**Portable 2-inch self-priming gasoline water pump**

**Who needs it**
- Smallholders, builders and hire firms who irrigate, fill tanks and drain pits away from mains power.
- They carry the pump to the water and don't want to fill the suction hose by hand.

**What it must do**
- Deliver 500 L/min with the discharge open, and 24 m of head with it shut, at 3,600 rpm.
- Lift water 6 m from an empty suction hose after the user pours in 5 L at most. Restart without refilling.
- Handle clean water with some sand.
- Bear 4 bar when a valve downstream is slammed.
- Run an hour at full throttle on one fill of fuel.

**Handling**
- 27 kg dry at most.
- 600 mm long, 450 mm wide and 460 mm high at most, with the hose connections fitted.
- Carried by two people, one at each end, and set down on rough ground.
- Prepared hoses are connected, and the pump filled and drained, without tools.

**What it must fit**
- Hoses of 50 mm bore; both ports male G2 to ISO 228.
- A catalogue bare four-stroke engine, 7 hp, with carburettor, ignition and muffler. We add fuel tank, cooling covers, air cleaner and starter.
- Engine face: SAE J609 flange A, metric, with four M8 holes on a 92 mm circle and a recess 41.3 mm across and 4 mm deep.
- Shaft: 20 mm, keyed, 53 mm long with an M8 end, from a 25 mm shoulder 7 mm out.
- Shaft axis 106 mm above the base; base holes 162 x 70 mm apart.

**Making it**
- 20,000 a year.
- A mid-priced product: cost counts in every piece.
- The maker is a pump builder with its own foundry, press shop and moulding shop.
- It has no moulds that unscrew threads. Its tube bender needs radii of 2.5 tube diameters and a straight between bends.

## Design

**What the duty fixes**

Shut-off head is about 1.05 v²/2g, with v the impeller's tip speed. For 24 m, v must be 21.2 m/s, which at 3,600 rpm is a 112 mm impeller. I take 120 mm: 22.6 m/s and 27.4 m, or 2.7 bar. The engine gives about 14 N m (5.2 kW at 377 rad/s).

The 4 bar surge sets the strength of the wet end. On the 204 mm joint it pushes with 13.1 kN. Four M8 bolts take 3.3 kN each, 90 MPa on their 36.6 mm².

**No bearings of its own**

A pump with its own bearings and a coupling would suit any engine, but adds the engine's 53 mm shaft end, which the coupling fills, and some 30 mm for two bearings. This pump is 533 mm long over the suction hose tail, so that would break the 600 mm limit. The impeller therefore sits on the crankshaft, and the engine's bearings take the thrust. One die-cast cover centres on the engine's recess, carries the shaft seal and closes the pump.

The cylinder lies to the right, and the engine reaches about 266 mm that way from its shaft. A shaft in the middle of the frame would need 532 mm of width. I set it 66 mm to the left.

**Priming without filling the hose**

A foot valve on the hose is the simple answer, but a 50 mm hose holds 2 L a metre, so 6 m of it takes 12 L. Instead the casing keeps water and circulates it. The impeller throws water and air upward out of the volute. Air leaves through the discharge; water sinks and returns through a 10 mm hole, 15 degrees from the volute's lowest point, to fetch more air.

The suction port sits 36 mm above the shaft. Its lower lip is then 11.5 mm above the axis, and about 1.7 L of room lies below it, 1.4 L after the iron inside. A port on the axis would leave only 1.0 L before the iron. A rubber flap behind the port shuts when the pump stops. It is also the port's gasket. A steel plate inside, wider than the 49 mm bore, keeps the head from pushing it through.

**Iron where the water is fast, aluminium round it**

Sand scours metal at 20 m/s, so impeller and volute are grey iron, sand cast and e-coated. The volute is a separate piece because its passage turns from the high port down to the eye, and no die can draw that shape. One sand core forms it. Its throat is 21 x 31.75 mm less draft, about 650 mm², so 500 L/min passes at 12.8 m/s.

A closed impeller would need a core too. Four open vanes leave the sand by draft alone, but depend on a small face gap. It is 0.75 mm, set by a brass shim between the shaft sleeve and the impeller.

Casing, rear cover, suction flange and elbow are die-cast A380. They hold roughly 1.2 litres of metal; in iron they would weigh over 5 kg more and pass 27 kg. Die casting asks for even walls (3.5 mm in the drum), draft and straight cores. The casing's front is flat, so it gets 4.5 mm and eight inside ribs that turn the corner and run down the drum.

**Keeping water out of the engine**

A bought mechanical seal runs between cover and impeller. What it leaks drops out through a notch in the cover before the engine's face. Water could also creep along the key, so a stainless cap with an O-ring closes the hub's end. Bonded washers seal the bolts that pass through the wet room.

**Joints that can't be overtightened**

Soft gaskets under bolts creep and loosen. Seven collars on the casing, 2.5 mm high, stand inside the 3 mm rubber of the two port joints. They fix the squeeze at 0.5 mm, or 17%, and the bolts clamp metal at 15 N m.

The user's joints are wing nuts and finger-grip plugs, bought with moulded threads because we can't unscrew a mould. I cut the G2 ports to 59.35 mm, within class B, so that a cold plastic nut runs freely. The elbow turns the discharge to the right, where the hose leaves between the frame's hoops, and carries the filling plug on top.

**Fuel, air and cooling**

At about 0.4 L/kWh, an hour at 5.2 kW burns 2.1 L. Two drawn halves of 0.8 mm steel, seam welded, hold about 3.9 L to the brim. I allow 10 g of engine shake on a full tank of about 4 kg: 390 N, or 100 N at each of four screws. Two 2 mm straps under the belly spread that load.

A pressed shroud leads the flywheel's air to the fins, and a plated baffle keeps it there. Drawn parts need generous radii, with holes pierced after forming. Trimming and piercing leave edges that can cut a hand that refuels, cleans or lifts the pump, so guard, shroud, tank halves, the air cleaner's dish and all four rails are deburred and their cut edges rounded to 0.3 mm before they are welded, painted or plated. Only the shroud's three holes for clinch nuts stay sharp: the nuts need that metal to grip, and the starter covers them. The air cleaner's cover is moulded polypropylene.

**A frame with a handle at each end**

A flat base with a single top handle suits one carrier, not two. Two hoops of 22 x 1.2 mm steel tube, each bent four times, meet in butt welds in the side rails. Each has a 206 mm straight to grip. With half of 27 kg jerked to 3 g at the middle of a hoop, the bending is 400 N x 366 mm / 4 = 36.6 N m, or 95 MPa. In the side rails, 200 N x 207 mm from the front hoop to the first engine rail gives 107 MPa. The steel yields at 235. Bends of 65 and 80 mm, 206 mm or more apart, suit the bender, which needs a radius of 55. The rear hoop stands 41 mm behind the starter's grip, room for a hand.

Pressed channels cross between the side rails. Two carry the engine on weld bolts; two carry rubber feet moulded over nuts.

**Bought parts**

Engine, recoil starter, stop switch, shaft seal, O-rings, air filter, fuel fittings, plugs, wing nuts and fasteners are bought. A strainer with 2.5 mm slots and three hose clamps are packed loose. The slots are narrower than the 3 mm gap between impeller and cutwater.

**Order of assembly**

1. Weld and coat the frame; bolt on the feet.
2. Weld, leak test and paint the tank. Dress the engine with baffle, shroud, starter, muffler guard, tank, fuel hose and air cleaner.
3. Bolt the rear cover, with its seal, to the engine. Add sleeve, shim, key, impeller and hub cap, then volute and casing.
4. Lower the unit onto the frame's four studs and run the nuts down.
5. Fit flap and suction flange, gasket and elbow, plugs, and hose tails with their nuts.

**Check against the brief**

- Head 24 m: met by the sum, 27.4 m.
- Flow 500 L/min: to be tested. The hose tails narrow to 43.8 mm, where the water runs at 5.5 m/s.
- Lift of 6 m, and restart: to be tested.
- Filling with 5 L: met; casing and elbow hold under 4 L.
- Sand: wear to be tested.
- 4 bar: to be tested. The rear cover is the most stressed casting, at an estimated 131 MPa against a yield of 160.
- An hour's fuel: met by the sum. About 0.14 L lies below the outlet and stays in the tank.
- Mass: met, about 23.5 kg of the 27 allowed, with the engine's mass estimated.
- Size: met, 533 x 394 x 415 mm within 600 x 450 x 460.
- Carrying: met at a 3 g jerk. With fuel and water, about 30 kg, the side rails reach 119 MPa against 235.
- Rough ground: not shown. The frame clears the ground by 12 mm; the shock of landing on a stone has to be worked out.
- No tools: met, by wing nuts and finger-grip plugs. A little water stays below the drain's lip, with room to freeze.
- Ports, engine face, shaft and base: met. Male G2; 41.2 mm pilot and four holes on 92 mm; 20 mm bore; studs 162 x 70 mm apart.
- Cost: not costed; to be worked out for 20,000 a year before release.

Weak spots still open:
- The engine's breather hose stands about 6 mm outside the frame. It must be led inside.
- The flap has no stop of its own when it opens. The volute's neck needs one.
- The cutwater gap relies on the strainer being fitted. The suction port should get a fixed screen too.
- The rear cover is thick where its ribs meet the spigot, and freezes late there. That spot has to be cored out before the 4 bar test.
- An engine rail sits right at the hoops' welds. Those welds must move clear of it, and their fatigue be worked out.

design.py (build123d, millimetres) builds the pieces and their assembly, and ends with product, the parts list, where each made piece names the folder of its shop programs. Its other words: bodies: what moves as one, the first standing still; joins: how the copies of a body hold; joints: a tree, each at 0 in the pose drawn; stops: copies that meet at the end of a range; cables: drawn only; order: each copy with the way it comes from, and how far; show: about six seconds of the product at work; along: threaded on before the wire is fixed; beside: lies by the product; in_place: wound, tied or threaded where it sits; limbs: a latch, tab or flap that bends as part of its piece; yearly: how many are made in a year; spec: the ratings, loads, sizes and flows of such a product. Part 1 of 3:

FILE: design.py
"""2-inch self-priming water pump on a bought 7 hp engine, in a welded tube frame."""
from itertools import accumulate
from math import cos, radians, sin, tan

from build123d import *


# Standard faces
G2_D, G2_CORE, G2_PITCH = 59.6, 56.7, 2.309  # ISO 228 G2, both ports
G2_LEAD, G2_PLAY, RELIEF_W = 1.5, 0.25, 3  # the ports are cut under size, within class B, so that a cold plastic nut runs free
PLUG_D, PLUG_CORE, PLUG_PITCH = 27, 24.5, 2  # M27 x 2
M8, M8_PITCH, M8_CLEAR, M8_DEPTH = 8, 1.25, 9, 17.5
M6, M6_CLEAR, M6_DEPTH, M5, M5_CLEAR, M5_DEPTH = 6, 6.6, 14, 5, 5.5, 12
FLANGE_HEADS = {M5: (8, 11.8, 5.4), M6: (10, 14.2, 6.6), M8: (13, 18, 8)}  # DIN 6921 and 6923: flats, flange, height
WASHER_D, WASHER_BORE, WASHER_T, SEALED_HOLE = 16, 8.7, 1, 8.5  # bonded seal M8
CASING_RING, VOLUTE_RING, PLUG_RING, HUB_RING = (196, 4), (73, 5), (24, 4), (30, 2)  # O-rings: bore and cord
WALL, DRAFT, CORE_DRAFT = 3.5, 1.5, 3  # die castings

# Frame
TUBE_D, LOW_BEND, TOP_BEND = 22, 65, 80
HOOP_X, HOOP_TOP, SIDE_Z = 183, 404, 23
TUBE_WALL, FRONT_Y, SEAM_Y, REAR_Y = 1.2, -135, 145, 320  # leaves room for a hand behind the starter's grip
VENT_D, VENT_AT = 3, 40  # lets the closed tube breathe for welding and stoving
RAIL_T, RAIL_L, RAIL_Z = 2, 2 * HOOP_X - TUBE_D, SIDE_Z - TUBE_D / 2
FOOT_RAIL = (30, 10, ((0, 6), (5.5, 1), (5.5, 0)))  # width, height, and how the legs reach under the tube: beyond the end, above their edge
ENGINE_RAIL = (35, 15, ((0, 4), (2, 0.5), (2, 0)))
FOOT_X, FOOT_Y = (-135, 135), (-55, 225)
FOOT_D, FOOT_H = 25, RAIL_Z + FOOT_RAIL[1] - RAIL_T

# The shaft lies along y; y = 0 is the joint of casing and cover
SHAFT_X, SHAFT_HEIGHT, COVER_DEPTH = -66, 106, 30
BASE_Z, BASE_T = 31, 16
SHAFT_Z = BASE_Z + SHAFT_HEIGHT
MOUNT_X, MOUNT_Y = (-54, 108), (42, 112)  # engine base, from the shaft and the engine's face
FACE_PCD, RECESS_D, RECESS_L = 92, 41.3, 4  # SAE J609 flange A, in its metric version with M8 holes
JOURNAL_D, JOURNAL_L, SHAFT_D, SHAFT_L = 25, 7, 20, 53  # the engine's stock keyed shaft

# Casing; pump pieces have z along the shaft, toward the suction side, and y up
BOWL_R, FRONT_R, FACE_R = 105, 100.5, 84
BOWL_DEPTH, BOWL_STEP, BOWL_BEVEL, FLANGE_T = 100, 28, 10, 8
FLANGE_SIDE, FLANGE_CORNER, CASING_PITCH = 111.5, 136.5, 170
MOUTH_D, MOUTH_L = 204, 11
MOUTH = ((MOUTH_D / 2 + 0.8, 0), (MOUTH_D / 2, 1.8), (MOUTH_D / 2, MOUTH_L), (MOUTH_D / 2 - 2, MOUTH_L + 2))
TOP_W, TOP_Y, TOP_PITCH, TOP_R, TOP_WALL, TOP_FLOOR = 106, 114, 84, 12, 5, 85
CORE_PIN_D, CORE_PIN_DRAFT, CORE_PINS = 6.3, 2.5, (20.5, 20.5, 23, 23)  # thin the top's bosses below their threads
CHAMBER_Y = 68  # lower edge of the separation chamber
SAVER, SAVER_L, SAVER_Y, SAVER_PITCH = (16, 4), 6.5, 102, 99  # metal savers in the joint face
PORT_Y, PORT_PCD, PORT_R, EAR_R = 36, 94, 41, 11
PAD_Z, THROAT_D, THROAT_FACE_D, THROAT_Z, BOSS_D = 102, 72, 86, 80, 17
DRAIN_Y, DRAIN_Z, DRAIN_BOSS_D = -80, 103, 38
FRONT_WALL, FRONT_RIBS = 4.5, (0, 30, 150, 180, 215, 250, 290, 325)  # ribs fan out from the suction port
RIB_EDGE = ((0, THROAT_Z + 2), (88, THROAT_Z + 2, 16), (96, 45))  # radius, z: they turn the corner and run out down the drum's wall
GLAND_D, GLAND_L, PLUG_SEAT_L = 34, 3.4, 16  # squeezes the plug's O-ring by 15%

# Rear cover
PLATE_T, EAR_L, RIB_T, RIB_H, RIB_PITCH, RIB_BLEND = 4.5, 18, 4.5, 26, 11, 2
PEDESTAL_D, PILOT_D, PILOT_L, PILOT_BORE = 79, RECESS_D - 0.1, RECESS_L - 1, 35
SPIGOT_D, SPIGOT_BORE, SPIGOT_L = MOUTH_D - 0.2, 190, 10
GROOVE_D, GROOVE_W, GROOVE_Z = 197.2, 5.2, 5  # standard gland for a 4 mm cord: squeezes the casing's O-ring by 15%, which fills 71% of it
SEAL_D, SEAL_L, SEAL_LEAD, WEEP_W = 45, 11, 0.8, 10
SEAL_OVERSIZE, CUP_OVERSIZE, CERAMIC = 0.1, 0.8, (36, 27, 4)  # the bought seal's steel cup, rubber cup and seat

# Impeller and shaft end
IMPELLER_D, SHROUD_Z, IRON_WALL, VANE_Z, VANES = 120, 9, 5, 31, 4
VANE_LINE = ((28, 0), (42, -48), (57, -92))  # radius, angle: swept back from an anticlockwise turn
HUB_D, HUB_Z, BACK_BOSS_D, BACK_BOSS_Z = 36, 35.5, 52, 5
SEAT_D, SEAT_Z, SEAL_FACE_Z, SHIM_T = 40, 11, 6, 0.5
SHOULDER_Z, SHAFT_END = JOURNAL_L - COVER_DEPTH, JOURNAL_L + SHAFT_L - COVER_DEPTH
NOSE_L, HUB_CAP_D, HUB_CAP_T, SKIRT_BORE, SKIRT_L = 2.8, 36, 5, 33.2, 4  # squeezes the hub's O-ring by 20%
NOSE_LEAD, SKIRT_LEAD, LEAD_A, LEAD_R = 0.8, 1.5, 20, 0.3  # rounded lead-ins: the O-ring goes onto the nose, then the skirt over it
HUB_STEP_D, HUB_STEP_Z = 33, -NOSE_L - SKIRT_LEAD  # from the hub's end: lets the skirt's lead-in pass beyond the O-ring
SHIM, SLEEVE = (JOURNAL_D + 1, SHAFT_D + 0.2, SHIM_T), (JOURNAL_D, SHAFT_D + 0.1, SEAT_Z - SHIM_T - SHOULDER_Z)
KEY_W, KEY_L, KEY_Z, KEY_SEAT, KEYWAY_R = 6, 16, 20.5, 6.5, 12.8  # DIN 6885

# Volute
FACE_GAP, EYE_D, VOLUTE_D = 0.75, 60, SPIGOT_BORE - 0.3
CHANNEL_Z = VANE_Z + FACE_GAP
CUTWATER_R, SPIRAL_R, CUTWATER_A, OUTLET_A, TONGUE_T = 63, 88, 72, 114, 4
NECK_R, NECK_Z, NECK_BORE, NECK_END = 47, 71, 68, THROAT_Z - 0.5  # the open flap stands in the bore
NECK_GROOVE = (87.2, 74, 3.5)  # outside, bore, depth: squeezes the volute's O-ring by 20%
VOLUTE_SCREW_R, VOLUTE_SCREW_A, VOLUTE_TAP_L = 87, (165, 240), 16
REFLUX_D, REFLUX_A, REFLUX_Z = 10, 285, 19

# Suction flange and flap
INLET_T, INLET_WEB, INLET_L, INLET_BORE, INLET_THREAD, PORT_NECK_D = 9, 6, 33, 49, 20, 56
FLAP_T, FLAP_D, FLAP_HOLE, HINGE_W, FLAP_SEAT_D, SEAT_RISE = 3, 57, 60, 20, 55, 3.5
WEIGHT_OUTLINE = ((-26, -26, 25), (26, -26, 25), (26, 19, 19), (-26, 19, 19))  # wider than the seat's bore
WEIGHT_T, WEIGHT_SKIN, PIN_D, PIN_PITCH, BOND_HOLE, BOND_HOLES = 2, 1.5, 4, 20, 7, ((0, 7), (0, -12))
SQUEEZE = 0.5  # of each 3 mm rubber sheet
GASKET_T, GASKET_W, GASKET_BORE = 3, TOP_W + 1, 48
STOP_D, STOP_H, TOP_BOSS_D = 13, GASKET_T - SQUEEZE, 18  # collars of the casing stand in both gaskets, so that the bolts clamp metal

# Discharge elbow, from the middle of its flange
ELBOW_T, OUTLET_Z, OUTLET_X, OUTLET_THREAD, OUTLET_BORE = 9, 62, 72, 14, 47
TOWER_X, TOWER_D, COLLAR_D, TOWER_Z, PLUG_SINK = -14, 50, 55, 90, 3
ELBOW_ROWS = (((-37.5, 5), (35, 5)), ((-36.5, 28), (34, 20)), ((-27, 60), (34, 29)),
              ((0, 82), (37, 34.5)), ((33, 88.5), (42.5, 35.5)), ((54, 88.5), (54, 35.5)))  # outer and inner side of the bend
RISER_ROWS = ((0, -1.5, 32.5, 32.6), (26, -1, 31, 31.8), (44, 0.5, 29, 30.3),
              (60, 6, 23, 25.8), (72, 15.5, 12.5, 17))  # z, x, half-axes of the core
BRANCH_ROWS = ((OUTLET_X, OUTLET_Z, OUTLET_BORE / 2), (30, OUTLET_Z, 22.5), (3, 60, 20))  # x, z, radius
LABEL, LABEL_AT, LABEL_Y, SPOT_D = (42, 21), (-2, 35), 36, 19

# Hose fittings and plugs
NUT_D, NUT_L, NUT_LIP, NUT_HOLE, NUT_WAIST, NUT_RIB_A, NUT_THREAD = 66, 29, 3.5, 52.5, 12, 30, 21
WING_R, WING_T, WING_WALL = 62.5, 11, 2.5
WING_ARCS = ((8.8, -125), (4, 85), (6, -50))  # radius and turn, from the tip
TAIL_D, TAIL_L, TAIL_BORE, TAIL_FLANGE, TAIL_FLANGE_T = 51, 62, 46, 56, 3.5
BARBS, BARB_H = (36, 45, 54), 0.4
CAP_D, CAP_T, DOME_Z, GRIP, GRIP_Z = 36, 3, 7, (32, 8.5), 19
STEM_L, STEM_LEAD, STEM_BORE, PLUG_NECK_L = 14.5, 0.7, 19, 4
BASKET_D, BASKET_H, BASKET_WALL, BASKET_SLOT, BASKET_SLOTS, CLAMP_D, CLAMP_W = 100, 55, 2.5, 2.5, 48, 62, 12  # strainer and hose clamps

# Bare engine, from the shaft at the mounting face (y to the back)
CYLINDER_A, CYLINDER_Y, CASE_Y, BACK_PLATE_T, LUG_T = 25, 65, 128, 6, 6
CASE_OUTLINE = ((-88, -45), (-40, -58), (-40, -95), (94, -95), (94, -55), (116, -22), (95, 60), (40, 82), (-46, 82), (-46, 48), (-88, 25))
FINS = ((104, 52), (112, 56), (120, 57), (136, 58), (144, 58), (152, 58), (160, 56), (168, 52), (176, 49),
        (185, 18), (194, 18), (203, 10))  # along the cylinder, top edge
FIN_LOW, FIN_W, FIN_RIB, HEAD_TOP = -70, 100, 41, 228
BACK_PLATE = ((-95, -95, 15), (64, -95, 60), (145, -36, 25), (160, -17), (190, -9), (184, 14), (184, 114, 26), (92, 114), (68, 90), (-95, 90, 45))
AIR_WINDOW = ((100, -28), (151, -4), (171, 20), (171, 103), (134, 103), (85, 82))  # from the fan to the fins of barrel and head
HEAD_BOLTS, HEAD_BOLT_SEAT = ((34, 26), (34, -26)), 181
COVER_OUTLINE = ((HEAD_TOP, 22), (256, 22), (269, 3, 8), (268, -32, 12), (250, -73), (HEAD_TOP, -73))
COVER_SCREWS, COVER_T = ((15, -30), (15, 30), (-77, -18), (-77, 18)), 3
EXHAUST_AT, EXHAUST_TILT, EXHAUST_PITCH, EXHAUST_T, PIPE_D = (168, 26, 85), 32, 46, 5, 23
OIL_AT, THROTTLE_AT, CARBURETTOR_AT, SPARK_AT = (127, 20, -49), (155, 128, 130), (210, 170, 62), (158, 65, 92)
BREATHER = ((240, 190, 136), (255, 166, 130), (260, 132, 114), (246, 108, 100))
CHOKE_AT, TAP_AT, TAP_INLET = (0, 15, 25), (0, -15, 20), (-20, -10, 10)  # from the carburettor
HOSE_D, HOSE_BORE, HOSE_BEND, HOSE_RUNS = 9, 4.5, 16, (32, 56)  # from each nipple's root to the run behind the shroud
NIPPLE_D, NIPPLE_BORE, NIPPLE_L, BEAD_D, CLIP_W = 5, 3, 14, 6, 5
SWITCH_AT, SWITCH_HOLE, COIL_AT, EARTH_AT = (130, 20), (19.2, 13), (89, 152, 0), (89, 134, 60)
STARTER_D, STARTER_L, STARTER_PCD, STARTER_T, REEL_Z = 126, 50, 144, 2, 24
ROPE_AT, ROPE_A, ROPE_PULL = (-72, -22, 37), 20, 1200

# The engine's tank and covers; a plan is (length, width, corner), a wall or roof (rise, slope, edge radius)
PUNCH_BASE, DIE_R, RIM_W, TRIM_Z, SHELL_T = 10, 3, 9, 4, 0.8
TANK_AT, TANK_PLAN = (-15, 120, 156), (206, 204, 50)
TANK_TOP, TANK_BOTTOM = ((39, 17, 16), (16, 48, 30)), ((45, 10, 14), (18, 62, 20))
FILLER_AT, FILLER_D, FILLER_PITCH, FILLER_BORE, FILLER_HOLE, FILLER_L = (5, 10), 56, 3, 48, 44, 13
STRAP_W, STRAP_T, STRAP_Y = 28, 2, (36, -36)  # two straps cradle the tank, either side of its middle
STRAP_ENDS, STRAP_NUTS, WELD_NUT_L = (10, 5), (24, 15), 5  # down the tank's left slope and down its right wall
DRAW_OFF_AT, JOINT_D, JOINT_PITCH, JOINT_L, JOINT_HEAD = (45, 22), 10, 1.25, 8, 5  # the outlet, on the rear slope
GUARD_AT, GUARD_PLAN, GUARD_SHAPE = (180, 56, 145), (145, 96, 12), ((64, 0, 4), (8, 48, 4))
SLOT, SLOT_PITCH, SLOT_Z, TAILPIPE_HOLE = (43, 6), (60, 11), 35, 28
ROOF_SLOT, ROOF_PITCH, ROOF_SLOTS = (56, 6), 12.5, 7
GUARD_SCREW_Y, GUARD_GAP = 26, 7  # a screw in each side wall and one in the rear wall
CLEANER_AT, CLEANER_PLAN, CLEANER_SHAPE, CLEANER_T = (187, 210, 142), (128, 88, 20), ((65, 1.5, 10), (14, 30, 4)), 2
CLEANER_H = CLEANER_SHAPE[0][0] + CLEANER_SHAPE[1][0]
DISH_D, DISH_RIM_D, DISH_SHAPE, DISH_Z = 47, 53, (5, 45, 4), CLEANER_H + CLEANER_T
FILTER_D, FILTER_Z, STUD_Z, PILLAR_D, DISH_BOSS_L = 62, 8, 95, 12, DISH_SHAPE[0] - 0.1
FOAM_T, FOAM_GAP = 4.5, 3  # the filter's end seals, free and fitted
FILTER_BORE, FILTER_SPIGOT_L, FILTER_SPIGOT_T = 31, 8, 1.6
SHROUD_OUTLINE = ((-90, -90, 80), (62, -90, 60), (142, -33, 25), (176, 14, 25), (176, 108, 25), (132, 108, 30), (78, 85, 60), (-90, 85, 80))
SHROUD_RIM = (BACK_PLATE[0], (72, -95, 60), (151, -39, 3), (155, -23), *BACK_PLATE[4:])
SHROUD_SHAPE, SHROUD_T, AIR_INLET_D, CLINCH_D = (64, 2, 8), 1, 110, 8.7
SHROUD_SCREWS = ((-82, -82), (-75, 70), (180, -1), (101, 106))
BAFFLE_OUTLINE = ((124, 2), (151, -2), (198, -25), (198, -58), (179, -72), (124, -72), (99, -64), (114, -49))  # along and across the bore
BAFFLE_CROWN = ((146, 31, 15), (135, -47, 3), (111, -45, 11), (99, -100, 11), (191, -106, 16), (207, 3, 15))
BAFFLE_PANEL = ((150, -27), (183, -29), (178, -64), (145, -63))
BAFFLE_RISE, BAFFLE_SINK, BAFFLE_SCREW = 9, 3, (164, -46)
APRON_DROP, APRON_BEND, APRON_SCREW = 74, 15, (198, -85)  # its apron runs back under the fins
APRON_OUTLINE = ((124, 12), (124, -106, 5), (153, -106, 2), (153, -95, 3), (173, -95, 3), (173, -106, 2),
                 (207, -106, 5), (207, -72, 12), (179, -6), (179, 12))  # notched for a boss of the shroud

FOOT_NUT = Pos(Z=FOOT_H - FLANGE_HEADS[M8][2])
PUMP = Pos(SHAFT_X, 0, SHAFT_Z) * Rot(X=90)
ENGINE = Pos(SHAFT_X, COVER_DEPTH, SHAFT_Z)
CYLINDER = Pos(Y=CYLINDER_Y) * Rot(Y=-CYLINDER_A)  # x along the bore
HEAD = CYLINDER * Rot(Y=90) * Rot(Z=180)  # z along the bore, x up
EXHAUST = Pos(EXHAUST_AT) * Rot(X=EXHAUST_TILT)
OIL_NECK = Pos(OIL_AT) * Rot(Y=90 - CYLINDER_A)
SPARK = Pos(SPARK_AT) * Rot(Y=40)
REFLUX = Rot(Z=REFLUX_A) * Pos(VOLUTE_D / 2, 0, REFLUX_Z) * Rot(Y=90)
BAFFLE = CYLINDER * Pos(Y=-FIN_W / 2) * Rot(X=90)
APRON = Pos(Y=-APRON_DROP) * Rot(X=90)  # on the baffle
SHROUD = Pos(Y=CASE_Y) * Rot(X=-90)  # z to the back, y down
STARTER = SHROUD * Pos(Z=SHROUD_SHAPE[0] + SHROUD_T)
ROPE_GUIDE = Pos(ROPE_AT) * Rot(Z=ROPE_A) * Rot(Y=-90)
SWITCH = STARTER * Pos(SWITCH_AT[0], -SWITCH_AT[1])
BELLY = Pos(TANK_AT) * Rot(X=180)  # the tank's lower half
FILLER = Pos(TANK_AT) * Pos(*FILLER_AT, TANK_TOP[0][0] + TANK_TOP[1][0] + SHELL_T)
ON_BASE = (Align.CENTER, Align.CENTER, Align.MIN)


def polar(radius, angle):
    return radius * cos(radians(angle)), radius * sin(radians(angle))


def lean(length, angle):
    return abs(length) * tan(radians(angle))


def square(pitch):
    return [(x * pitch / 2, y * pitch / 2) for x, y in ((1, 1), (-1, 1), (-1, -1), (1, -1))]


FACE_HOLES = [polar(FACE_PCD / 2, a) for a in range(45, 360, 90)]
PORT_HOLES = [polar(PORT_PCD / 2, a) for a in range(30, 360, 120)]
STARTER_HOLES = [polar(STARTER_PCD / 2, a) for a in range(0, 360, 120)]
VOLUTE_HOLES = [polar(VOLUTE_SCREW_R, a) for a in VOLUTE_SCREW_A]

# Gland of the hub's O-ring, as (radius, z) from the hub's end
NOSE = ((HUB_RING[0] / 2 - lean(NOSE_LEAD, LEAD_A), 0, LEAD_R), (HUB_RING[0] / 2, -NOSE_LEAD, LEAD_R), (HUB_RING[0] / 2, -NOSE_L),
        (HUB_STEP_D / 2, -NOSE_L), (HUB_STEP_D / 2, HUB_STEP_Z))
SKIRT = ((SKIRT_BORE / 2 + lean(SKIRT_LEAD, LEAD_A), -SKIRT_L, LEAD_R), (SKIRT_BORE / 2, SKIRT_LEAD - SKIRT_L, LEAD_R), (SKIRT_BORE / 2, 0))

# Seats for screws and nuts, with z out of the face
(WALL_RISE, WALL_SLOPE, WALL_BEND), (FLOOR_RISE, FLOOR_SLOPE, FLOOR_BEND) = TANK_BOTTOM
KNUCKLE_X, KNUCKLE_Y = (side / 2 - lean(WALL_RISE, WALL_SLOPE) for side in TANK_PLAN[:2])
LEFT_SLOPE = Rot(Z=180) * Pos(KNUCKLE_X, 0, WALL_RISE) * Rot(Y=90 - FLOOR_SLOPE) * Rot(Z=180)  # x runs down the face
RIGHT_WALL = Pos(X=TANK_PLAN[0] / 2) * Rot(Y=90 - WALL_SLOPE) * Rot(Z=180)
STRAP_SEATS = [face * Pos(down, 0, SHELL_T + STRAP_T) for face, down in zip((LEFT_SLOPE, RIGHT_WALL), STRAP_NUTS)]
TANK_SEATS = [BELLY * Pos(Y=y) * seat for seat in STRAP_SEATS for y in STRAP_Y]
DRAW_OFF = Pos(DRAW_OFF_AT[0], -KNUCKLE_Y, WALL_RISE) * Rot(X=90 - FLOOR_SLOPE) * Pos(0, DRAW_OFF_AT[1], SHELL_T)
NIPPLES = [BELLY * DRAW_OFF * Pos(Z=JOINT_L + JOINT_HEAD), Pos(CARBURETTOR_AT) * Pos(TAP_INLET) * Rot(X=-90) * Rot(Z=-90)]
GUARD_SEATS = [Pos(0, GUARD_PLAN[1] / 2, SLOT_Z) * Rot(X=-90),
               *[Pos(side * GUARD_PLAN[0] / 2, side * GUARD_SCREW_Y, SLOT_Z) * Rot(Y=side * 90) for side in (1, -1)]]
SHROUD_SEATS = [SHROUD * Pos(x, -z) for x, z in SHROUD_SCREWS]
BAFFLE_HOLES = [Pos(*BAFFLE_SCREW, BAFFLE_RISE - BAFFLE_SINK), APRON * Pos(APRON_SCREW)]
BAFFLE_SEATS = [BAFFLE * p for p in BAFFLE_HOLES]
FACE_SEATS = [Rot(X=90) * Pos(p) for p in FACE_HOLES]


def outline(corners, radius=0):
    """A polygon; a corner's third number, or else radius, rounds it."""
    with BuildSketch() as shape:
        Polygon(*[c[:2] for c in corners], align=None)
        for x, y, *own in corners:
            if own or radius:
                fillet(shape.vertices().sort_by_distance((x, y, 0))[0], own[0] if own else radius)
    return shape.sketch


def turned(*corners):
    """A solid of revolution about z from (radius, z) corners."""
    with BuildPart() as body:
        with BuildSketch(Plane.XZ):
            add(outline(corners))
        revolve(axis=Axis.Z)
    return body.part


def peg(d, z0, z1, draft=0):
    """A round peg, d across at z0, that narrows by its draft toward z1."""
    return turned((0, z0), (d / 2, z0), (d / 2 - lean(z1 - z0, draft), z1), (0, z1))


def prism(shape, z0, z1, slope=0):
    """A sketch drawn out from z0 to z1, narrowing by its slope."""
    with BuildPart() as body:
        extrude(shape, z1 - z0, dir=(0, 0, 1))
        if slope:
            draft(body.faces().filter_by(Plane.XY, reverse=True), Plane.XY, slope if z1 > z0 else -slope)
    return Pos(Z=z0) * body.part


def slab(corners, y0, y1, radius=0):
    """An (x, z) outline drawn out from y0 to y1."""
    return Rot(X=90) * prism(outline(corners, radius), -y1, -y0)


def oblong(length, width, radius, inset=0):
    with BuildSketch() as shape:
        RectangleRounded(length - 2 * inset, width - 2 * inset, radius - inset)
    return shape.sketch

def disc(d):
    with BuildSketch() as shape:
        Circle(d / 2)
    return shape.sketch

def punch(rim, tiers):
    """The inside of a pressing: from its flat rim, tiers of (outline, rise, slope, radius at the far edge)."""
    levels = [0, *accumulate(tier[1] for tier in tiers)]
    with BuildPart() as body:
        extrude(rim, -PUNCH_BASE)
        for z, (plan, rise, slope, _) in zip(levels, tiers):
            add(prism(plan, z, z + rise, slope), mode=Mode.ADD if rise > 0 else Mode.SUBTRACT)
        for z, (*_, radius) in zip(levels[1:], tiers):
            fillet(body.edges().filter_by(Plane.XY).filter_by_position(Axis.Z, z - 0.01, z + 0.01), radius)
        fillet(body.faces().filter_by(Plane.XY).sort_by(Axis.Z)[1].inner_wires().edges(), DIE_R)
    return body.part


def box_punch(plan, wall, roof):
    """A rounded box with a sloping roof."""
    return punch(oblong(*plan, -RIM_W), [(oblong(*plan), *wall), (oblong(*plan, lean(*wall[:2])), *roof)])


def skin(form, thickness, rim=True):
    """An even wall over a punch, with or without its rim."""
    with BuildPart() as shell:
        add(Solid.thicken(Shell([f for f in form.faces() if f.center().Z > -1]), thickness))
        if not rim:
            split(bisect_by=Plane.XY.offset(TRIM_Z))
    return shell.part


def ring(outside, bore, thickness):
    with BuildPart() as body:
        with BuildSketch():
            Circle(outside / 2)
            Circle(bore / 2, mode=Mode.SUBTRACT)
        extrude(amount=thickness)
    return body.part


# Frame

def hoop(reach):
    """An upright U whose legs turn into the side rails and end at the butt weld."""
    side = [(reach, SIDE_Z), (0, SIDE_Z), (0, HOOP_TOP)]
    with BuildPart() as tube:
        with BuildLine():
            FilletPolyline(*[(-HOOP_X, *p) for p in side], *[(HOOP_X, *p) for p in side[::-1]],
                           radius=(LOW_BEND, TOP_BEND, TOP_BEND, LOW_BEND))
        with BuildSketch(Plane((-HOOP_X, reach, SIDE_Z), z_dir=(0, 1, 0))):
            Circle(TUBE_D / 2)
            Circle(TUBE_D / 2 - TUBE_WALL, mode=Mode.SUBTRACT)
        sweep()
        with Locations((-HOOP_X, reach - VENT_AT, RAIL_Z)):
            Hole(VENT_D / 2, 2 * TUBE_WALL)
    return tube.part


def make_front_hoop():
    return hoop(SEAM_Y - FRONT_Y)


def make_rear_hoop():
    return hoop(REAR_Y - SEAM_Y)


def rail(width, height, toe, holes):
    """A channel, open downward, with its top at z = 0."""
    end = [(RAIL_L / 2, 0), *[(RAIL_L / 2 + x, z - height) for x, z in toe]]
    with BuildPart() as channel:
        with BuildSketch(Plane.YZ):
            for inset, mode in ((0, Mode.ADD), (RAIL_T, Mode.SUBTRACT)):
                half, bend = width / 2 - inset, 2 * RAIL_T - inset
                add(outline([(-half, -height), (half, -height), (half, -inset, bend), (-half, -inset, bend)]), mode=mode)
        extrude(amount=HOOP_X, both=True)
        add(slab([*[(-x, z) for x, z in end], *end[::-1]], -width, width), mode=Mode.INTERSECT)
        with Locations(*[(x, 0) for x in holes]):
            Hole(M8_CLEAR / 2)
    return channel.part


def make_foot_rail():
    return rail(*FOOT_RAIL, FOOT_X)


def make_engine_rail():
    return rail(*ENGINE_RAIL, [SHAFT_X + x for x in MOUNT_X])


def make_foot():
    """Moulded over a flange nut: the buried flange traps the rubber against the rail, and the bolt clamps steel on steel"""
    with BuildPart() as foot:
        add(turned((M8_CLEAR / 2 + 0.3, 0), (FOOT_D / 2, 0, 1), (FOOT_D / 2, FOOT_H, RAIL_T), (M8_CLEAR / 2, FOOT_H)))
        add(FOOT_NUT * flange_head(M8), mode=Mode.SUBTRACT)
    return foot.part


# Pump

def casing_flange():
    return outline([(*polar(FLANGE_CORNER, a), 13) if a % 90 else (*polar(FLANGE_SIDE, a), 100) for a in range(0, 360, 45)])


def port_flange():
    with BuildSketch() as shape:
        Circle(PORT_R)
        with Locations(*PORT_HOLES):
            Circle(EAR_R)
        fillet([v for v in shape.vertices() if v.center().length < PORT_R + 0.1 and abs(v.Y) > 0.1], 14)
    return shape.sketch


def top_opening():
    """The opening between the four bolts of the elbow's joint."""
    with BuildSketch() as shape:
        add(oblong(TOP_W, TOP_W, TOP_R, TOP_WALL))
        with Locations(*square(TOP_PITCH)):
            Circle(TOP_BOSS_D / 2, mode=Mode.SUBTRACT)
        fillet(shape.vertices(), 1.5)
    return shape.sketch


TOP = Pos(0, TOP_Y, TOP_W / 2) * Rot(X=-90)  # the elbow's seat on the casing
STOPS = [*[Pos(x, y + PORT_Y, PAD_Z + STOP_H) for x, y in PORT_HOLES], *[TOP * Pos(*p, STOP_H) for p in square(TOP_PITCH)]]


def bowl(wall=0):
    """The casing's drum, or with a wall the room in it."""
    r, step, front = BOWL_R - wall, BOWL_R - wall - lean(BOWL_STEP, DRAFT), BOWL_DEPTH - FRONT_WALL * wall / WALL
    return turned((0, 0), (r, 0), (step, BOWL_STEP, 4), (step - 1.5, BOWL_STEP + 3, 4), (FRONT_R - wall, front - BOWL_BEVEL + wall / 2, 8 - wall),
                  (FACE_R - wall / 3, front, 8 - wall), (0, front))


def chamber(wall=0):
    """The separation chamber, stepped out over the drum's front, or with a wall the room in it."""
    back, half, corner = TOP_W / 2, TOP_W / 2 - wall, TOP_R - wall
    with BuildPart() as body:
        add(TOP * prism(outline([(half + 1, back), (-half - 1, back), (0.5 - half, -half, corner), (half - 0.5, -half, corner)]), -back, 0))
        add(prism(Pos(Y=TOP_Y) * oblong(TOP_W + 6, 2 * (TOP_Y - CHAMBER_Y), 14, wall), 0, TOP_W, 1), mode=Mode.INTERSECT)
        with BuildSketch(Plane.YZ), Locations((wall / 2, -wall)):
            add(outline([(0, BOWL_DEPTH), (TOP_FLOOR - 5, BOWL_DEPTH, 3), (TOP_FLOOR + 1, TOP_W), (0, TOP_W)]))
        extrude(amount=TOP_W, both=True, mode=Mode.SUBTRACT)
    return body.part


def casing_core():
    """The room that is cored from the joint."""
    return bowl(WALL) + (chamber(WALL) & peg(MOUTH_D - 2, 0, TOP_W, 1))


def chamber_core():
    """The room that is cored from the top; it leaves a ring round the O-ring's bore."""
    r = MOUTH_D / 2
    band = turned((0, 0), (r + WALL, 0), (r + WALL, MOUTH_L + 4), (r - WALL, MOUTH_L + 7), (0, MOUTH_L + 7))
    return TOP * prism(top_opening(), 0, TOP_FLOOR - TOP_Y, DRAFT) - band


def rib(r0, r1, z0, z1, slope=DRAFT):
    """A rib along x, rooted at z0."""
    return prism(outline([(r0, -RIB_T / 2), (r1, -RIB_T / 2), (r1, RIB_T / 2), (r0, RIB_T / 2)]), z0, z1, slope)


def plug_seat():
    """O-ring gland and thread, below z = 0."""
    return peg(GLAND_D, 0, -GLAND_L) + peg(PLUG_D, 0, -PLUG_SEAT_L)


def make_casing():
    inside = BOWL_DEPTH - WALL / 2
    with BuildPart() as drum:
        add(bowl())
        add(chamber())
        fillet(drum.edges(Select.NEW), 1)
    with BuildPart() as ribs:
        with Locations(*[Pos(Y=PORT_Y) * Rot(Z=a) for a in FRONT_RIBS]):
            add(rib(THROAT_D / 2 + 2, 2 * BOWL_R, inside, BOWL_STEP, 1))
        add(bowl(WALL / 2), mode=Mode.INTERSECT)
        add(turned(*RIB_EDGE, (BOWL_R, RIB_EDGE[-1][1]), (BOWL_R, 0), (0, 0)), mode=Mode.SUBTRACT)
    with BuildPart() as casing:
        add(prism(casing_flange(), 0, FLANGE_T, CORE_DRAFT))
        fillet(casing.edges().group_by(Axis.Z)[-1], 2)
        add(bowl())
        fillet(casing.edges(Select.NEW), 2.5)
        add(drum.part)
        add(chamber_core(), mode=Mode.SUBTRACT)
        with Locations((0, PORT_Y)):
            add(prism(port_flange(), inside, PAD_Z, 10))
        with Locations((0, DRAIN_Y)):
            add(peg(DRAIN_BOSS_D, DRAIN_Z, DRAIN_Z - PLUG_SEAT_L, -DRAFT))
        add(casing_core(), mode=Mode.SUBTRACT)
        add(ribs.part)
        fillet(casing.edges(Select.NEW), 1.5)
        with Locations((0, PORT_Y)):  # throat, on whose end the volute seals, and blind bolt bosses
            add(peg(THROAT_FACE_D, THROAT_Z, inside, -DRAFT))
            with Locations(*PORT_HOLES):
                add(peg(BOSS_D, inside, THROAT_Z + 3, CORE_DRAFT))
            add(peg(THROAT_D, THROAT_Z, PAD_Z, DRAFT), mode=Mode.SUBTRACT)
        with Locations((0, DRAIN_Y)):
            add(peg(PLUG_D + 8, DRAIN_Z - PLUG_SEAT_L, inside, -CORE_DRAFT))
            add(Pos(Z=DRAIN_Z) * plug_seat(), mode=Mode.SUBTRACT)
        add(turned((0, 0), *MOUTH, (0, MOUTH[-1][1])), mode=Mode.SUBTRACT)
        with BuildSketch(), Locations((0, SAVER_Y)), GridLocations(SAVER_PITCH, 0, 2, 1):
            SlotOverall(*SAVER, rotation=90)
        extrude(amount=SAVER_L, taper=5, mode=Mode.SUBTRACT)
        with Locations(*square(CASING_PITCH)):
            Hole(M8_CLEAR / 2)
        with Locations(*STOPS):
            add(peg(STOP_D, 0, -STOP_H))
            add(peg(M8, 0, -M8_DEPTH), mode=Mode.SUBTRACT)
        add([p * peg(CORE_PIN_D, 0, -depth, CORE_PIN_DRAFT) for p, depth in zip(STOPS[3:], CORE_PINS)], mode=Mode.SUBTRACT)
    return casing.part


def pedestal_room():
    """The room between the pedestal and the tube that carries seal and pilot."""
    pocket, boss, tube, step = PEDESTAL_D / 2 - WALL - 0.5, SEAL_D / 2 + WALL, PILOT_D / 2 + 1, -SEAL_L - WALL
    return Rot(Z=-90) * turned((tube, -COVER_DEPTH), (pocket, -COVER_DEPTH), (pocket - 1, -PLATE_T, 1.5), (boss + 0.5, -PLATE_T, 1.5),
                               (boss, step, 1.5), (tube + 0.5, step, 1.5))


def weep_notch():
    """Lets the seal's leakage out before it reaches the engine."""
    half, end, top = WEEP_W / 2, -COVER_DEPTH - RECESS_L, WEEP_W - COVER_DEPTH
    return slab([(-half, end), (half, end), (half - 1, top, 3), (1 - half, top, 3)], -FACE_PCD / 2, 0)


def make_rear_cover():
    """Closes the casing, carries the seal and stands on the engine's face"""
    outer, root, low, high = SPIGOT_D / 2, GROOVE_D / 2, GROOVE_Z - GROOVE_W / 2, GROOVE_Z + GROOVE_W / 2
    with BuildPart() as cover:
        with PolarLocations(0, 4, 45), GridLocations(0, RIB_PITCH, 1, 2):  # twin ribs carry the pressure to the ears
            add(rib(FACE_PCD / 2, CASING_PITCH * sin(radians(45)), -1, -COVER_DEPTH))
        with Locations(*FACE_HOLES):  # they blend into the bolt bosses, flush with their ends
            add(peg(BOSS_D + 1, -1, -COVER_DEPTH, DRAFT))
        fillet(cover.edges(Select.NEW).filter_by(Plane.XY, reverse=True), RIB_BLEND)
        with PolarLocations(0, 4):
            add(rib(PEDESTAL_D / 2 - WALL - 2, BOWL_R + 1, -1, -RIB_H))
        add(turned((0, 0), (FLANGE_CORNER, 0), (FLANGE_CORNER, 5 - EAR_L),
                   ((FACE_PCD + BOSS_D + 1) / 2, -COVER_DEPTH), (0, -COVER_DEPTH)), mode=Mode.INTERSECT)
        add(prism(casing_flange(), 0, -PLATE_T, CORE_DRAFT))
        fillet(cover.edges(Select.NEW), 1.5)
        with Locations(*square(CASING_PITCH)):
            add(peg(BOSS_D + 1, -1, -EAR_L, CORE_DRAFT))
        with Locations(*VOLUTE_HOLES):
            add(peg(2 * M6 + 1, -1, -VOLUTE_TAP_L - WALL, DRAFT))
            add(peg(M6, 0, -VOLUTE_TAP_L), mode=Mode.SUBTRACT)
        add([peg(PEDESTAL_D, -COVER_DEPTH, -1, -1), peg(PILOT_D, -COVER_DEPTH, -COVER_DEPTH - PILOT_L)])
        add([pedestal_room(), weep_notch(), peg(PILOT_BORE, -SEAL_L, -COVER_DEPTH - PILOT_L, DRAFT)], mode=Mode.SUBTRACT)
        add(turned((SPIGOT_BORE / 2, 0), (outer, 0), (outer, low), (root, low), (root, high), (outer, high),
                   (outer, SPIGOT_L - 1), (outer - 0.5, SPIGOT_L), (SPIGOT_BORE / 2, SPIGOT_L)))
        CounterSinkHole(SEAL_D / 2, SEAL_D / 2 + SEAL_LEAD, SEAL_L, counter_sink_angle=90)
        with Locations(*FACE_HOLES):
            Hole(SEALED_HOLE / 2)
        with Locations(*square(CASING_PITCH)):
            Hole(M8 / 2)
    return cover.part


def impeller_body(stock=0):
    """Shroud, vanes and hub, with stock on the faces that are turned."""
    with BuildSketch() as vane:
        with BuildLine() as line:
            ThreePointArc(*[polar(*p) for p in VANE_LINE])
        SlotArc(line.edge(), IRON_WALL + 0.5)
    back, front, slope = SHROUD_Z - stock, SHROUD_Z + IRON_WALL, DRAFT if stock else 0
    with BuildPart() as body:
        with PolarLocations(0, VANES):
            add(prism(vane.sketch, front, VANE_Z + stock, DRAFT))
        add([peg(2 * IMPELLER_D, back, front), peg(HUB_D + 1, front, HUB_Z + stock, DRAFT)])
        fillet(body.faces().filter_by(Plane.XY).sort_by(Axis.Z)[1].inner_wires().edges(), 3)
        add(peg(IMPELLER_D + 2 * stock, back, HUB_Z + stock, slope), mode=Mode.INTERSECT)
        add(peg(BACK_BOSS_D + 2 * stock, back, BACK_BOSS_Z - stock, slope))
    return body.part


def make_impeller():
    """Semi-open, keyed to the crankshaft"""
    with BuildPart() as impeller:
        add(impeller_body())
        add([peg(SEAT_D, BACK_BOSS_Z, SEAT_Z), peg(SEAT_D + 2 * SEAL_LEAD, BACK_BOSS_Z, SEAT_Z, 45)], mode=Mode.SUBTRACT)
        add(peg(HUB_CAP_D + 2, HUB_Z + HUB_STEP_Z, HUB_Z), mode=Mode.SUBTRACT)
        add(Pos(Z=HUB_Z) * turned((0, HUB_STEP_Z), (0, 0), *NOSE))
        Hole(SHAFT_D / 2)
        with Locations((KEYWAY_R / 2, 0)):
            Box(KEYWAY_R, KEY_W, HUB_Z, align=ON_BASE, mode=Mode.SUBTRACT)
    return impeller.part


def make_hub_cap():
    """Clamps the impeller and, with its O-ring, shuts the way along the key"""
    r, hole = HUB_CAP_D / 2, SEALED_HOLE / 2
    return turned((hole, 0), *SKIRT[::-1], (r, -SKIRT_L), (r, HUB_CAP_T - 2), (r - 2, HUB_CAP_T), (hole, HUB_CAP_T))


def spiral(wall=0):
    """The volute's wall: four quarter arcs about the corners of a square, from the cutwater."""
    step = (SPIRAL_R - CUTWATER_R) / 4
    with BuildLine() as line:
        for k in range(4):
            centre = polar(step * sin(radians(45)), CUTWATER_A + 135 + 90 * k)
            CenterArc(centre, CUTWATER_R + (k + 0.5) * step + wall, CUTWATER_A + 90 * k, 90)
    return line.edges().sort_by(SortBy.RADIUS)


def volute_channel():
    """The spiral, and the outlet that turns upward behind the cutwater."""
    wall = spiral()
    with BuildSketch() as shape:
        with BuildLine():
            add(wall)
            nose = JernArc(wall[0] @ 0, -(wall[0] % 0), TONGUE_T / 2, 180)
            tongue = TangentArc(nose @ 1, polar(SPIGOT_D / 2, OUTLET_A), tangent=nose % 1)
            Polyline(tongue @ 1, polar(SPIGOT_D / 2, CUTWATER_A), wall[-1] @ 1)
        make_face()
    return shape.sketch


def suction_chamber(wall=0):
    """Leads from the high port down to the impeller's eye; with a wall, the room in it."""
    with BuildPart() as body:
        with BuildSketch(Plane.XY.offset(CHANNEL_Z + IRON_WALL)), Locations((0, PORT_Y / 2 + 2)):
            SlotCenterToCenter(PORT_Y - 4, 2 * (NECK_R + 1 - wall), rotation=90)
        with BuildSketch(Plane.XY.offset(NECK_Z)), Locations((0, PORT_Y - 1)):
            SlotCenterToCenter(2, 2 * (NECK_R - wall), rotation=90)
        loft(ruled=True)
    return body.part


def volute_body(stock=0):
    """The volute before its core is taken out, with stock on the faces that are machined."""
    wall, slope = spiral(IRON_WALL + 0.5), DRAFT if stock else 0
    with BuildSketch() as shell:
        with BuildLine():
            add(wall[1:])
            lip = JernArc(wall[-1] @ 1, wall[-1] % 1, SPIRAL_R - 12, OUTLET_A - CUTWATER_A + 10)
            Line(lip @ 1, wall[1] @ 0)
        make_face()
    with BuildPart() as body:
        add([peg(VOLUTE_D + 2 * stock, -stock, IRON_WALL, slope), prism(shell.sketch, 0, CHANNEL_Z + IRON_WALL, DRAFT)])
        add(suction_chamber())
        fillet(body.faces().filter_by(Plane.XY).sort_by(Axis.Z)[-2].inner_wires().edges(), 3)
        add(Pos(Y=PORT_Y) * peg(2 * NECK_R - 1, NECK_Z, NECK_END + stock, DRAFT))
    return body.part


def volute_core(stock=0):
    with BuildPart() as core:
        add(prism(volute_channel(), 0, CHANNEL_Z, 1))
        add([peg(EYE_D, 0, CHANNEL_Z + IRON_WALL), suction_chamber(IRON_WALL + 1)])
        add(Pos(Y=PORT_Y) * peg(NECK_BORE, NECK_END + stock, NECK_Z))
    return core.part


def make_volute():
    """Open at the back, where the cover closes it; its rim centres it, and two screws hold it with the neck upward"""
    with BuildPart() as volute:
        add(volute_body())
        add([volute_core(), REFLUX * peg(REFLUX_D, 0, CUTWATER_R - VOLUTE_D / 2)], mode=Mode.SUBTRACT)
        add(Pos(0, PORT_Y, NECK_END - NECK_GROOVE[2]) * ring(*NECK_GROOVE), mode=Mode.SUBTRACT)
        with Locations(*VOLUTE_HOLES):
            Hole(M6_CLEAR / 2, IRON_WALL)
    return volute.part


def make_shim():
    return ring(*SHIM)


def make_sleeve():
    """Carries the impeller's clamping load back to the shaft's shoulder, on the seal's dry side"""
    return ring(*SLEEVE)


def port_end(end, length):
    """Corners of a G2 port, from its thread relief to its face."""
    neck, r, start = PORT_NECK_D / 2, (G2_D - G2_PLAY) / 2, end - length
    return (neck, start - RELIEF_W), (neck, start), (r, start), (r, end - G2_LEAD), (r - G2_LEAD, end), (0, end)


def make_suction_flange():
    port = port_end(INLET_L, INLET_THREAD)
    with BuildPart() as flange:
        add(prism(port_flange(), 0, INLET_WEB, CORE_DRAFT))
        fillet(flange.edges().group_by(Axis.Z)[-1], 1.2)
        with Locations(*PORT_HOLES):
            add(peg(BOSS_D + 1.5, INLET_WEB, INLET_T, 10))
        add(turned((0, INLET_WEB), (G2_D / 2 + 4, INLET_WEB), (G2_D / 2 + 0.9, INLET_WEB + 0.5, 2), (G2_D / 2 + 0.8, port[0][1]), *port))
        add(peg(FLAP_SEAT_D, 0, -SEAT_RISE))  # the flap's seat
        add(peg(INLET_BORE, -SEAT_RISE, INLET_L, -1), mode=Mode.SUBTRACT)
        with Locations(*PORT_HOLES):
            Hole(M8_CLEAR / 2)
    return flange.part

def make_flap_valve():
    """Gasket and check valve in one: a disc on a rubber hinge, moulded round and through its weight"""
    with BuildPart() as flap:
        with BuildSketch():
            add(port_flange())
            Circle(FLAP_HOLE / 2, mode=Mode.SUBTRACT)
            with Locations(*PORT_HOLES):
                Circle(STOP_D / 2, mode=Mode.SUBTRACT)
        extrude(amount=FLAP_T)
        face, root = FLAP_T - SEAT_RISE, FLAP_HOLE / 2
        with BuildSketch(Plane.YZ):
            add(outline([(20, -SEAT_RISE), (root + FLAP_T, -SEAT_RISE, 2), (root + FLAP_T, 1), (root + 0.2, 1), (root + 0.2, face), (20, face)]))
        extrude(amount=HINGE_W / 2, both=True)
        add(peg(FLAP_D, -SEAT_RISE, face))
        with BuildSketch(Plane.XY.offset(-SEAT_RISE)):  # an unbroken skin on the pressure side
            add(outline(WEIGHT_OUTLINE))
            offset(amount=WEIGHT_SKIN)
        extrude(amount=-WEIGHT_T - WEIGHT_SKIN)
        add(Pos(Z=-SEAT_RISE - WEIGHT_T) * make_flap_weight(), mode=Mode.SUBTRACT)
        with GridLocations(PIN_PITCH, 0, 2, 1):  # the pins that hold the weight in the mould come from the seat's side
            add([peg(PIN_D, -SEAT_RISE - WEIGHT_T, face), peg(PIN_D + 2, -SEAT_RISE, face)], mode=Mode.SUBTRACT)
    return flap.part


def make_flap_weight():
    """Stiffens the flap, so that the delivery head can't push it through its seat"""
    with BuildPart() as weight:
        extrude(outline(WEIGHT_OUTLINE), WEIGHT_T)
        with GridLocations(PIN_PITCH, 0, 2, 1):
            Hole(PIN_D / 2)
        with Locations(*BOND_HOLES):
            Hole(BOND_HOLE / 2)
    return weight.part


def riser_core():
    with BuildPart() as core:
        for z, x, *half_axes in RISER_ROWS:
            with BuildSketch(Plane((x, 0, z), x_dir=(-1, 0, 0))):
                Ellipse(*half_axes)
        loft(ruled=True)
        boss, roof = TOWER_Z - PLUG_SINK - PLUG_SEAT_L, TOWER_Z - PLUG_SINK - GLAND_L - WALL
        add(Pos(X=TOWER_X) * turned((0, 0), (21.5, 0), (20, roof, 1.2), (PLUG_D / 2 + WALL, roof, 1.2), (PLUG_D / 2 + 3, boss), (0, boss)))
        add(prism(top_opening(), 0, ELBOW_T / 2, 10))
    return core.part


def branch_core():
    with BuildPart() as core:
        for x, z, radius in BRANCH_ROWS:
            with BuildSketch(Plane((x, 0, z), x_dir=(0, 0, 1), z_dir=(1, 0, 0))):
                Circle(radius)
        loft(ruled=True)
    return core.part


OUTLET = Pos(Z=OUTLET_Z) * Rot(Y=90)  # z along the elbow's branch
PRIMER = Pos(TOWER_X, 0, TOWER_Z - PLUG_SINK)  # the priming plug's seat


def elbow_flange():
    with BuildPart() as flange:
        extrude(oblong(TOP_W + 2, TOP_W, TOP_R), 2 * ELBOW_T)
        with BuildSketch(Plane.XZ):  # draft to both sides of the parting
            RectangleRounded(TOP_W + 1, 2 * (ELBOW_T + 1), 3)
        extrude(amount=TOP_W / 2, both=True, taper=1, mode=Mode.INTERSECT)
    return flange.part


def make_elbow():
    port = port_end(OUTLET_X, OUTLET_THREAD)
    with BuildPart() as elbow:
        add(elbow_flange())
        for (x0, z0), (x1, z1) in ELBOW_ROWS:
            across = Vector(x0 - x1, 0, z0 - z1)
            with BuildSketch(Plane(((x0 + x1) / 2, 0, (z0 + z1) / 2), x_dir=across, z_dir=(z0 - z1, 0, x1 - x0))):
                Circle(across.length / 2)
        loft()
        with Locations((TOWER_X, 0)):
            add(turned((0, 5), (TOWER_D / 2, 5), (TOWER_D / 2, TOWER_Z - 9), (COLLAR_D / 2, TOWER_Z - 7, 2),
                       (COLLAR_D / 2, TOWER_Z, 1), (0, TOWER_Z)))
        (left, _), (right, _) = ELBOW_ROWS[0]
        for x, r in (((left + right) / 2, (right - left) / 2), (TOWER_X, TOWER_D / 2)):  # blends into the flange
            add(Pos(X=x) * turned((0, ELBOW_T), (r + 5, ELBOW_T), (r, ELBOW_T + 1.5, 4), (r - 1.5, ELBOW_T + 8), (0, ELBOW_T + 8)))
        add(OUTLET * turned((0, 44), (25, 44), (PORT_NECK_D / 2, 49), *port[1:]))
        with BuildSketch(Plane.XZ.offset(LABEL_Y - 16)), Locations(LABEL_AT):  # label pad with a raised border
            RectangleRounded(LABEL[0] + 1, LABEL[1] + 1, 3)
        extrude(amount=16, taper=2)
        with BuildSketch(Plane.XZ.offset(LABEL_Y)), Locations(LABEL_AT):
            RectangleRounded(LABEL[0] - 3, LABEL[1] - 3, 1)
        extrude(amount=-1, mode=Mode.SUBTRACT)
        add([riser_core(), branch_core()], mode=Mode.SUBTRACT)
        with Locations(PRIMER):
            add([plug_seat(), peg(CAP_D + 2, 0, PLUG_SINK, -5)], mode=Mode.SUBTRACT)
        with Locations(*square(TOP_PITCH)):
            Hole(M8_CLEAR / 2)
            add(peg(SPOT_D, ELBOW_T, 2 * ELBOW_T), mode=Mode.SUBTRACT)
    return elbow.part


def make_elbow_gasket():
    with BuildPart() as gasket:
        with BuildSketch():
            RectangleRounded(GASKET_W, GASKET_W, TOP_R)
            add(top_opening(), mode=Mode.SUBTRACT)
            with Locations(*square(TOP_PITCH)):
                Circle(STOP_D / 2, mode=Mode.SUBTRACT)
        extrude(amount=GASKET_T)
    return gasket.part


def make_hose_tail():
    r = TAIL_D / 2
    barbs = [p for z in BARBS for p in ((r, z), (r + BARB_H, z + BARB_H))]
    return turned((TAIL_BORE / 2, 0), (TAIL_FLANGE / 2, 0), (TAIL_FLANGE / 2, TAIL_FLANGE_T - 0.15), (r, TAIL_FLANGE_T, 0.4), *barbs,
                  (r - 1, TAIL_L, 1), (TAIL_BORE / 2 - lean(TAIL_L, 1), TAIL_L))


def make_tail_gasket():
    return ring(TAIL_FLANGE, GASKET_BORE, GASKET_T)


# The engine's tank and covers

def make_tank_top():
    with BuildPart() as half:
        add(skin(box_punch(TANK_PLAN, *TANK_TOP), SHELL_T))
        with Locations(FILLER_AT):
            Hole(FILLER_HOLE / 2)
    return half.part


def make_tank_bottom():
    with BuildPart() as half:
        add(skin(box_punch(TANK_PLAN, *TANK_BOTTOM), SHELL_T))
        with Locations(DRAW_OFF):
            Hole(JOINT_D / 2, 2)
    return half.part


def strap_line():
    """The inside of the tank's belly, from one end of a strap to the other."""
    start, end = ((face * Pos(X=down)).position for face, down in zip((LEFT_SLOPE, RIGHT_WALL), STRAP_ENDS))
    floor, depth = KNUCKLE_X - lean(FLOOR_RISE, FLOOR_SLOPE), WALL_RISE + FLOOR_RISE
    return FilletPolyline(start, (-floor, 0, depth), (floor, 0, depth), (KNUCKLE_X, 0, WALL_RISE), end, radius=(FLOOR_BEND, FLOOR_BEND, WALL_BEND))


def make_tank_strap():
    """Spot welded under the tank; it carries the nuts and spreads their load"""
    with BuildPart() as strap:
        with BuildSketch(Plane(LEFT_SLOPE * Pos(STRAP_ENDS[0], 0, SHELL_T + STRAP_T / 2) * Rot(Y=90))):
            Rectangle(STRAP_T, STRAP_W)
        with BuildLine():
            strap_line()
        sweep()
        with Locations(*STRAP_SEATS):
            Hole(M6_CLEAR / 2, STRAP_T)
    return strap.part


def guard_slots():
    return [((column - 0.5) * SLOT_PITCH[0], SLOT_Z + (row - 1.5) * SLOT_PITCH[1]) for column in range(2) for row in range(4)]


def make_muffler_guard():
    with BuildPart() as guard:
        add(skin(box_punch(GUARD_PLAN, *GUARD_SHAPE), SHELL_T, rim=False))
        with BuildSketch(Plane.XZ), Locations(*guard_slots()):
            SlotOverall(*SLOT)
        extrude(amount=GUARD_PLAN[1], mode=Mode.SUBTRACT)
        with BuildSketch(), GridLocations(ROOF_PITCH, 0, ROOF_SLOTS, 1):
            SlotOverall(*ROOF_SLOT, rotation=90)
        extrude(amount=GUARD_PLAN[1], mode=Mode.SUBTRACT)
        with Locations(*GUARD_SEATS):
            Hole(M5_CLEAR / 2, 2)
        with Locations(Pos(GUARD_PLAN[0] / 2, 0, SLOT_Z) * Rot(Y=90)):  # exhaust outlet
            Hole(TAILPIPE_HOLE / 2, 2)
    return guard.part


def shroud_punch():
    rim, plan = (outline([(x, -z, *r) for x, z, *r in corners[::-1]], 8) for corners in (SHROUD_RIM, SHROUD_OUTLINE))
    return punch(rim, [(plan, *SHROUD_SHAPE)])


def make_fan_shroud():
    with BuildPart() as shroud:
        add(skin(shroud_punch(), SHROUD_T))
        Hole(AIR_INLET_D / 2)
        with Locations(*STARTER_HOLES):
            Hole(CLINCH_D / 2)
        with Locations(*[(x, -z) for x, z in SHROUD_SCREWS]):
            Hole(M6_CLEAR / 2)
        with Locations((SWITCH_AT[0], -SWITCH_AT[1], SHROUD_SHAPE[0])):
            Box(*SWITCH_HOLE, 4 * SHROUD_T, mode=Mode.SUBTRACT)
    return shroud.part


def baffle_punch(sheet=0):
    """The inside of the baffle, or with a sheet on it the outside."""
    plan, depth = Pos(BAFFLE_SCREW) * disc(190), APRON_OUTLINE[1][1] - PUNCH_BASE
    face = punch(plan, [(outline(BAFFLE_CROWN), BAFFLE_RISE, 40, 5), (outline(BAFFLE_PANEL, 9), -BAFFLE_SINK, 60, 6)])
    with BuildPart() as form:
        add([face, prism(plan, 0, depth), *([skin(face, sheet)] if sheet else [])])
        with BuildSketch(Plane.YZ):
            side, top = -APRON_DROP - sheet, BAFFLE_RISE + sheet
            add(outline([(side, depth), (HEAD_TOP, depth), (HEAD_TOP, top), (side, top, APRON_BEND + sheet)]))
        extrude(amount=2 * HEAD_TOP, mode=Mode.INTERSECT)
    return form.part


def make_baffle():
    """Keeps the cooling air on the fins, under the cylinder and up its front."""
    trim = prism(outline(BAFFLE_OUTLINE, 7), -1, 2 * BAFFLE_RISE) + APRON * prism(outline(APRON_OUTLINE), -APRON_BEND, 2)
    with BuildPart() as baffle:
        add(baffle_punch(SHELL_T))
        add(baffle_punch(), mode=Mode.SUBTRACT)
        add(trim, mode=Mode.INTERSECT)
        with Locations(*BAFFLE_HOLES):
            Hole(M6_CLEAR / 2, 2)
    return baffle.part


def filter_spigot():
    """Centres one end of the filter"""
    r, t = FILTER_BORE / 2 - 0.3, FILTER_SPIGOT_T
    return turned((r - t - 0.2, 0), (r, 0), (r - 0.8, FILTER_SPIGOT_L), (r - t, FILTER_SPIGOT_L))


def make_cleaner_cover():
    with BuildPart() as cover:
        add(skin(box_punch(CLEANER_PLAN, *CLEANER_SHAPE), CLEANER_T, rim=False))
        add(peg(PILLAR_D, DISH_Z, DISH_Z + DISH_BOSS_L, DRAFT))  # bears the wing nut under the dish
        add(Pos(Z=CLEANER_H) * Rot(X=180) * filter_spigot())
        fillet(cover.edges(Select.LAST).filter_by(GeomType.CIRCLE).group_by(Axis.Z)[-1], 0.6)
        Hole(M5_CLEAR / 2)
    return cover.part


def dish_punch():
    return punch(disc(DISH_RIM_D), [(disc(DISH_D), *DISH_SHAPE)])


def make_cleaner_dish():
    with BuildPart() as dish:
        add(skin(dish_punch(), SHELL_T))
        Hole(M5_CLEAR / 2)
    return dish.part


# Bought parts

def hexagon(flats, z0, z1):
    with BuildPart() as head:
        with BuildSketch(Plane.XY.offset(z0)):
            RegularPolygon(flats / 2, 6, major_radius=False)
        extrude(amount=z1 - z0)
        add(peg(flats - 0.4, z1, z0, -55), mode=Mode.INTERSECT)
    return head.part


def make_bolt(length):
    with BuildPart() as bolt:
        add([hexagon(13, 0, 5.3), peg(M8, 0, -length)])
    return bolt.part


def flange_head(d):
    flats, flange, height = FLANGE_HEADS[d]
    with BuildPart() as head:
        add([hexagon(flats, 1, height), turned((0, 0), (flange / 2, 0), (flange / 2, 1.2), (d / 2, 2.8), (0, 2.8))])
    return head.part
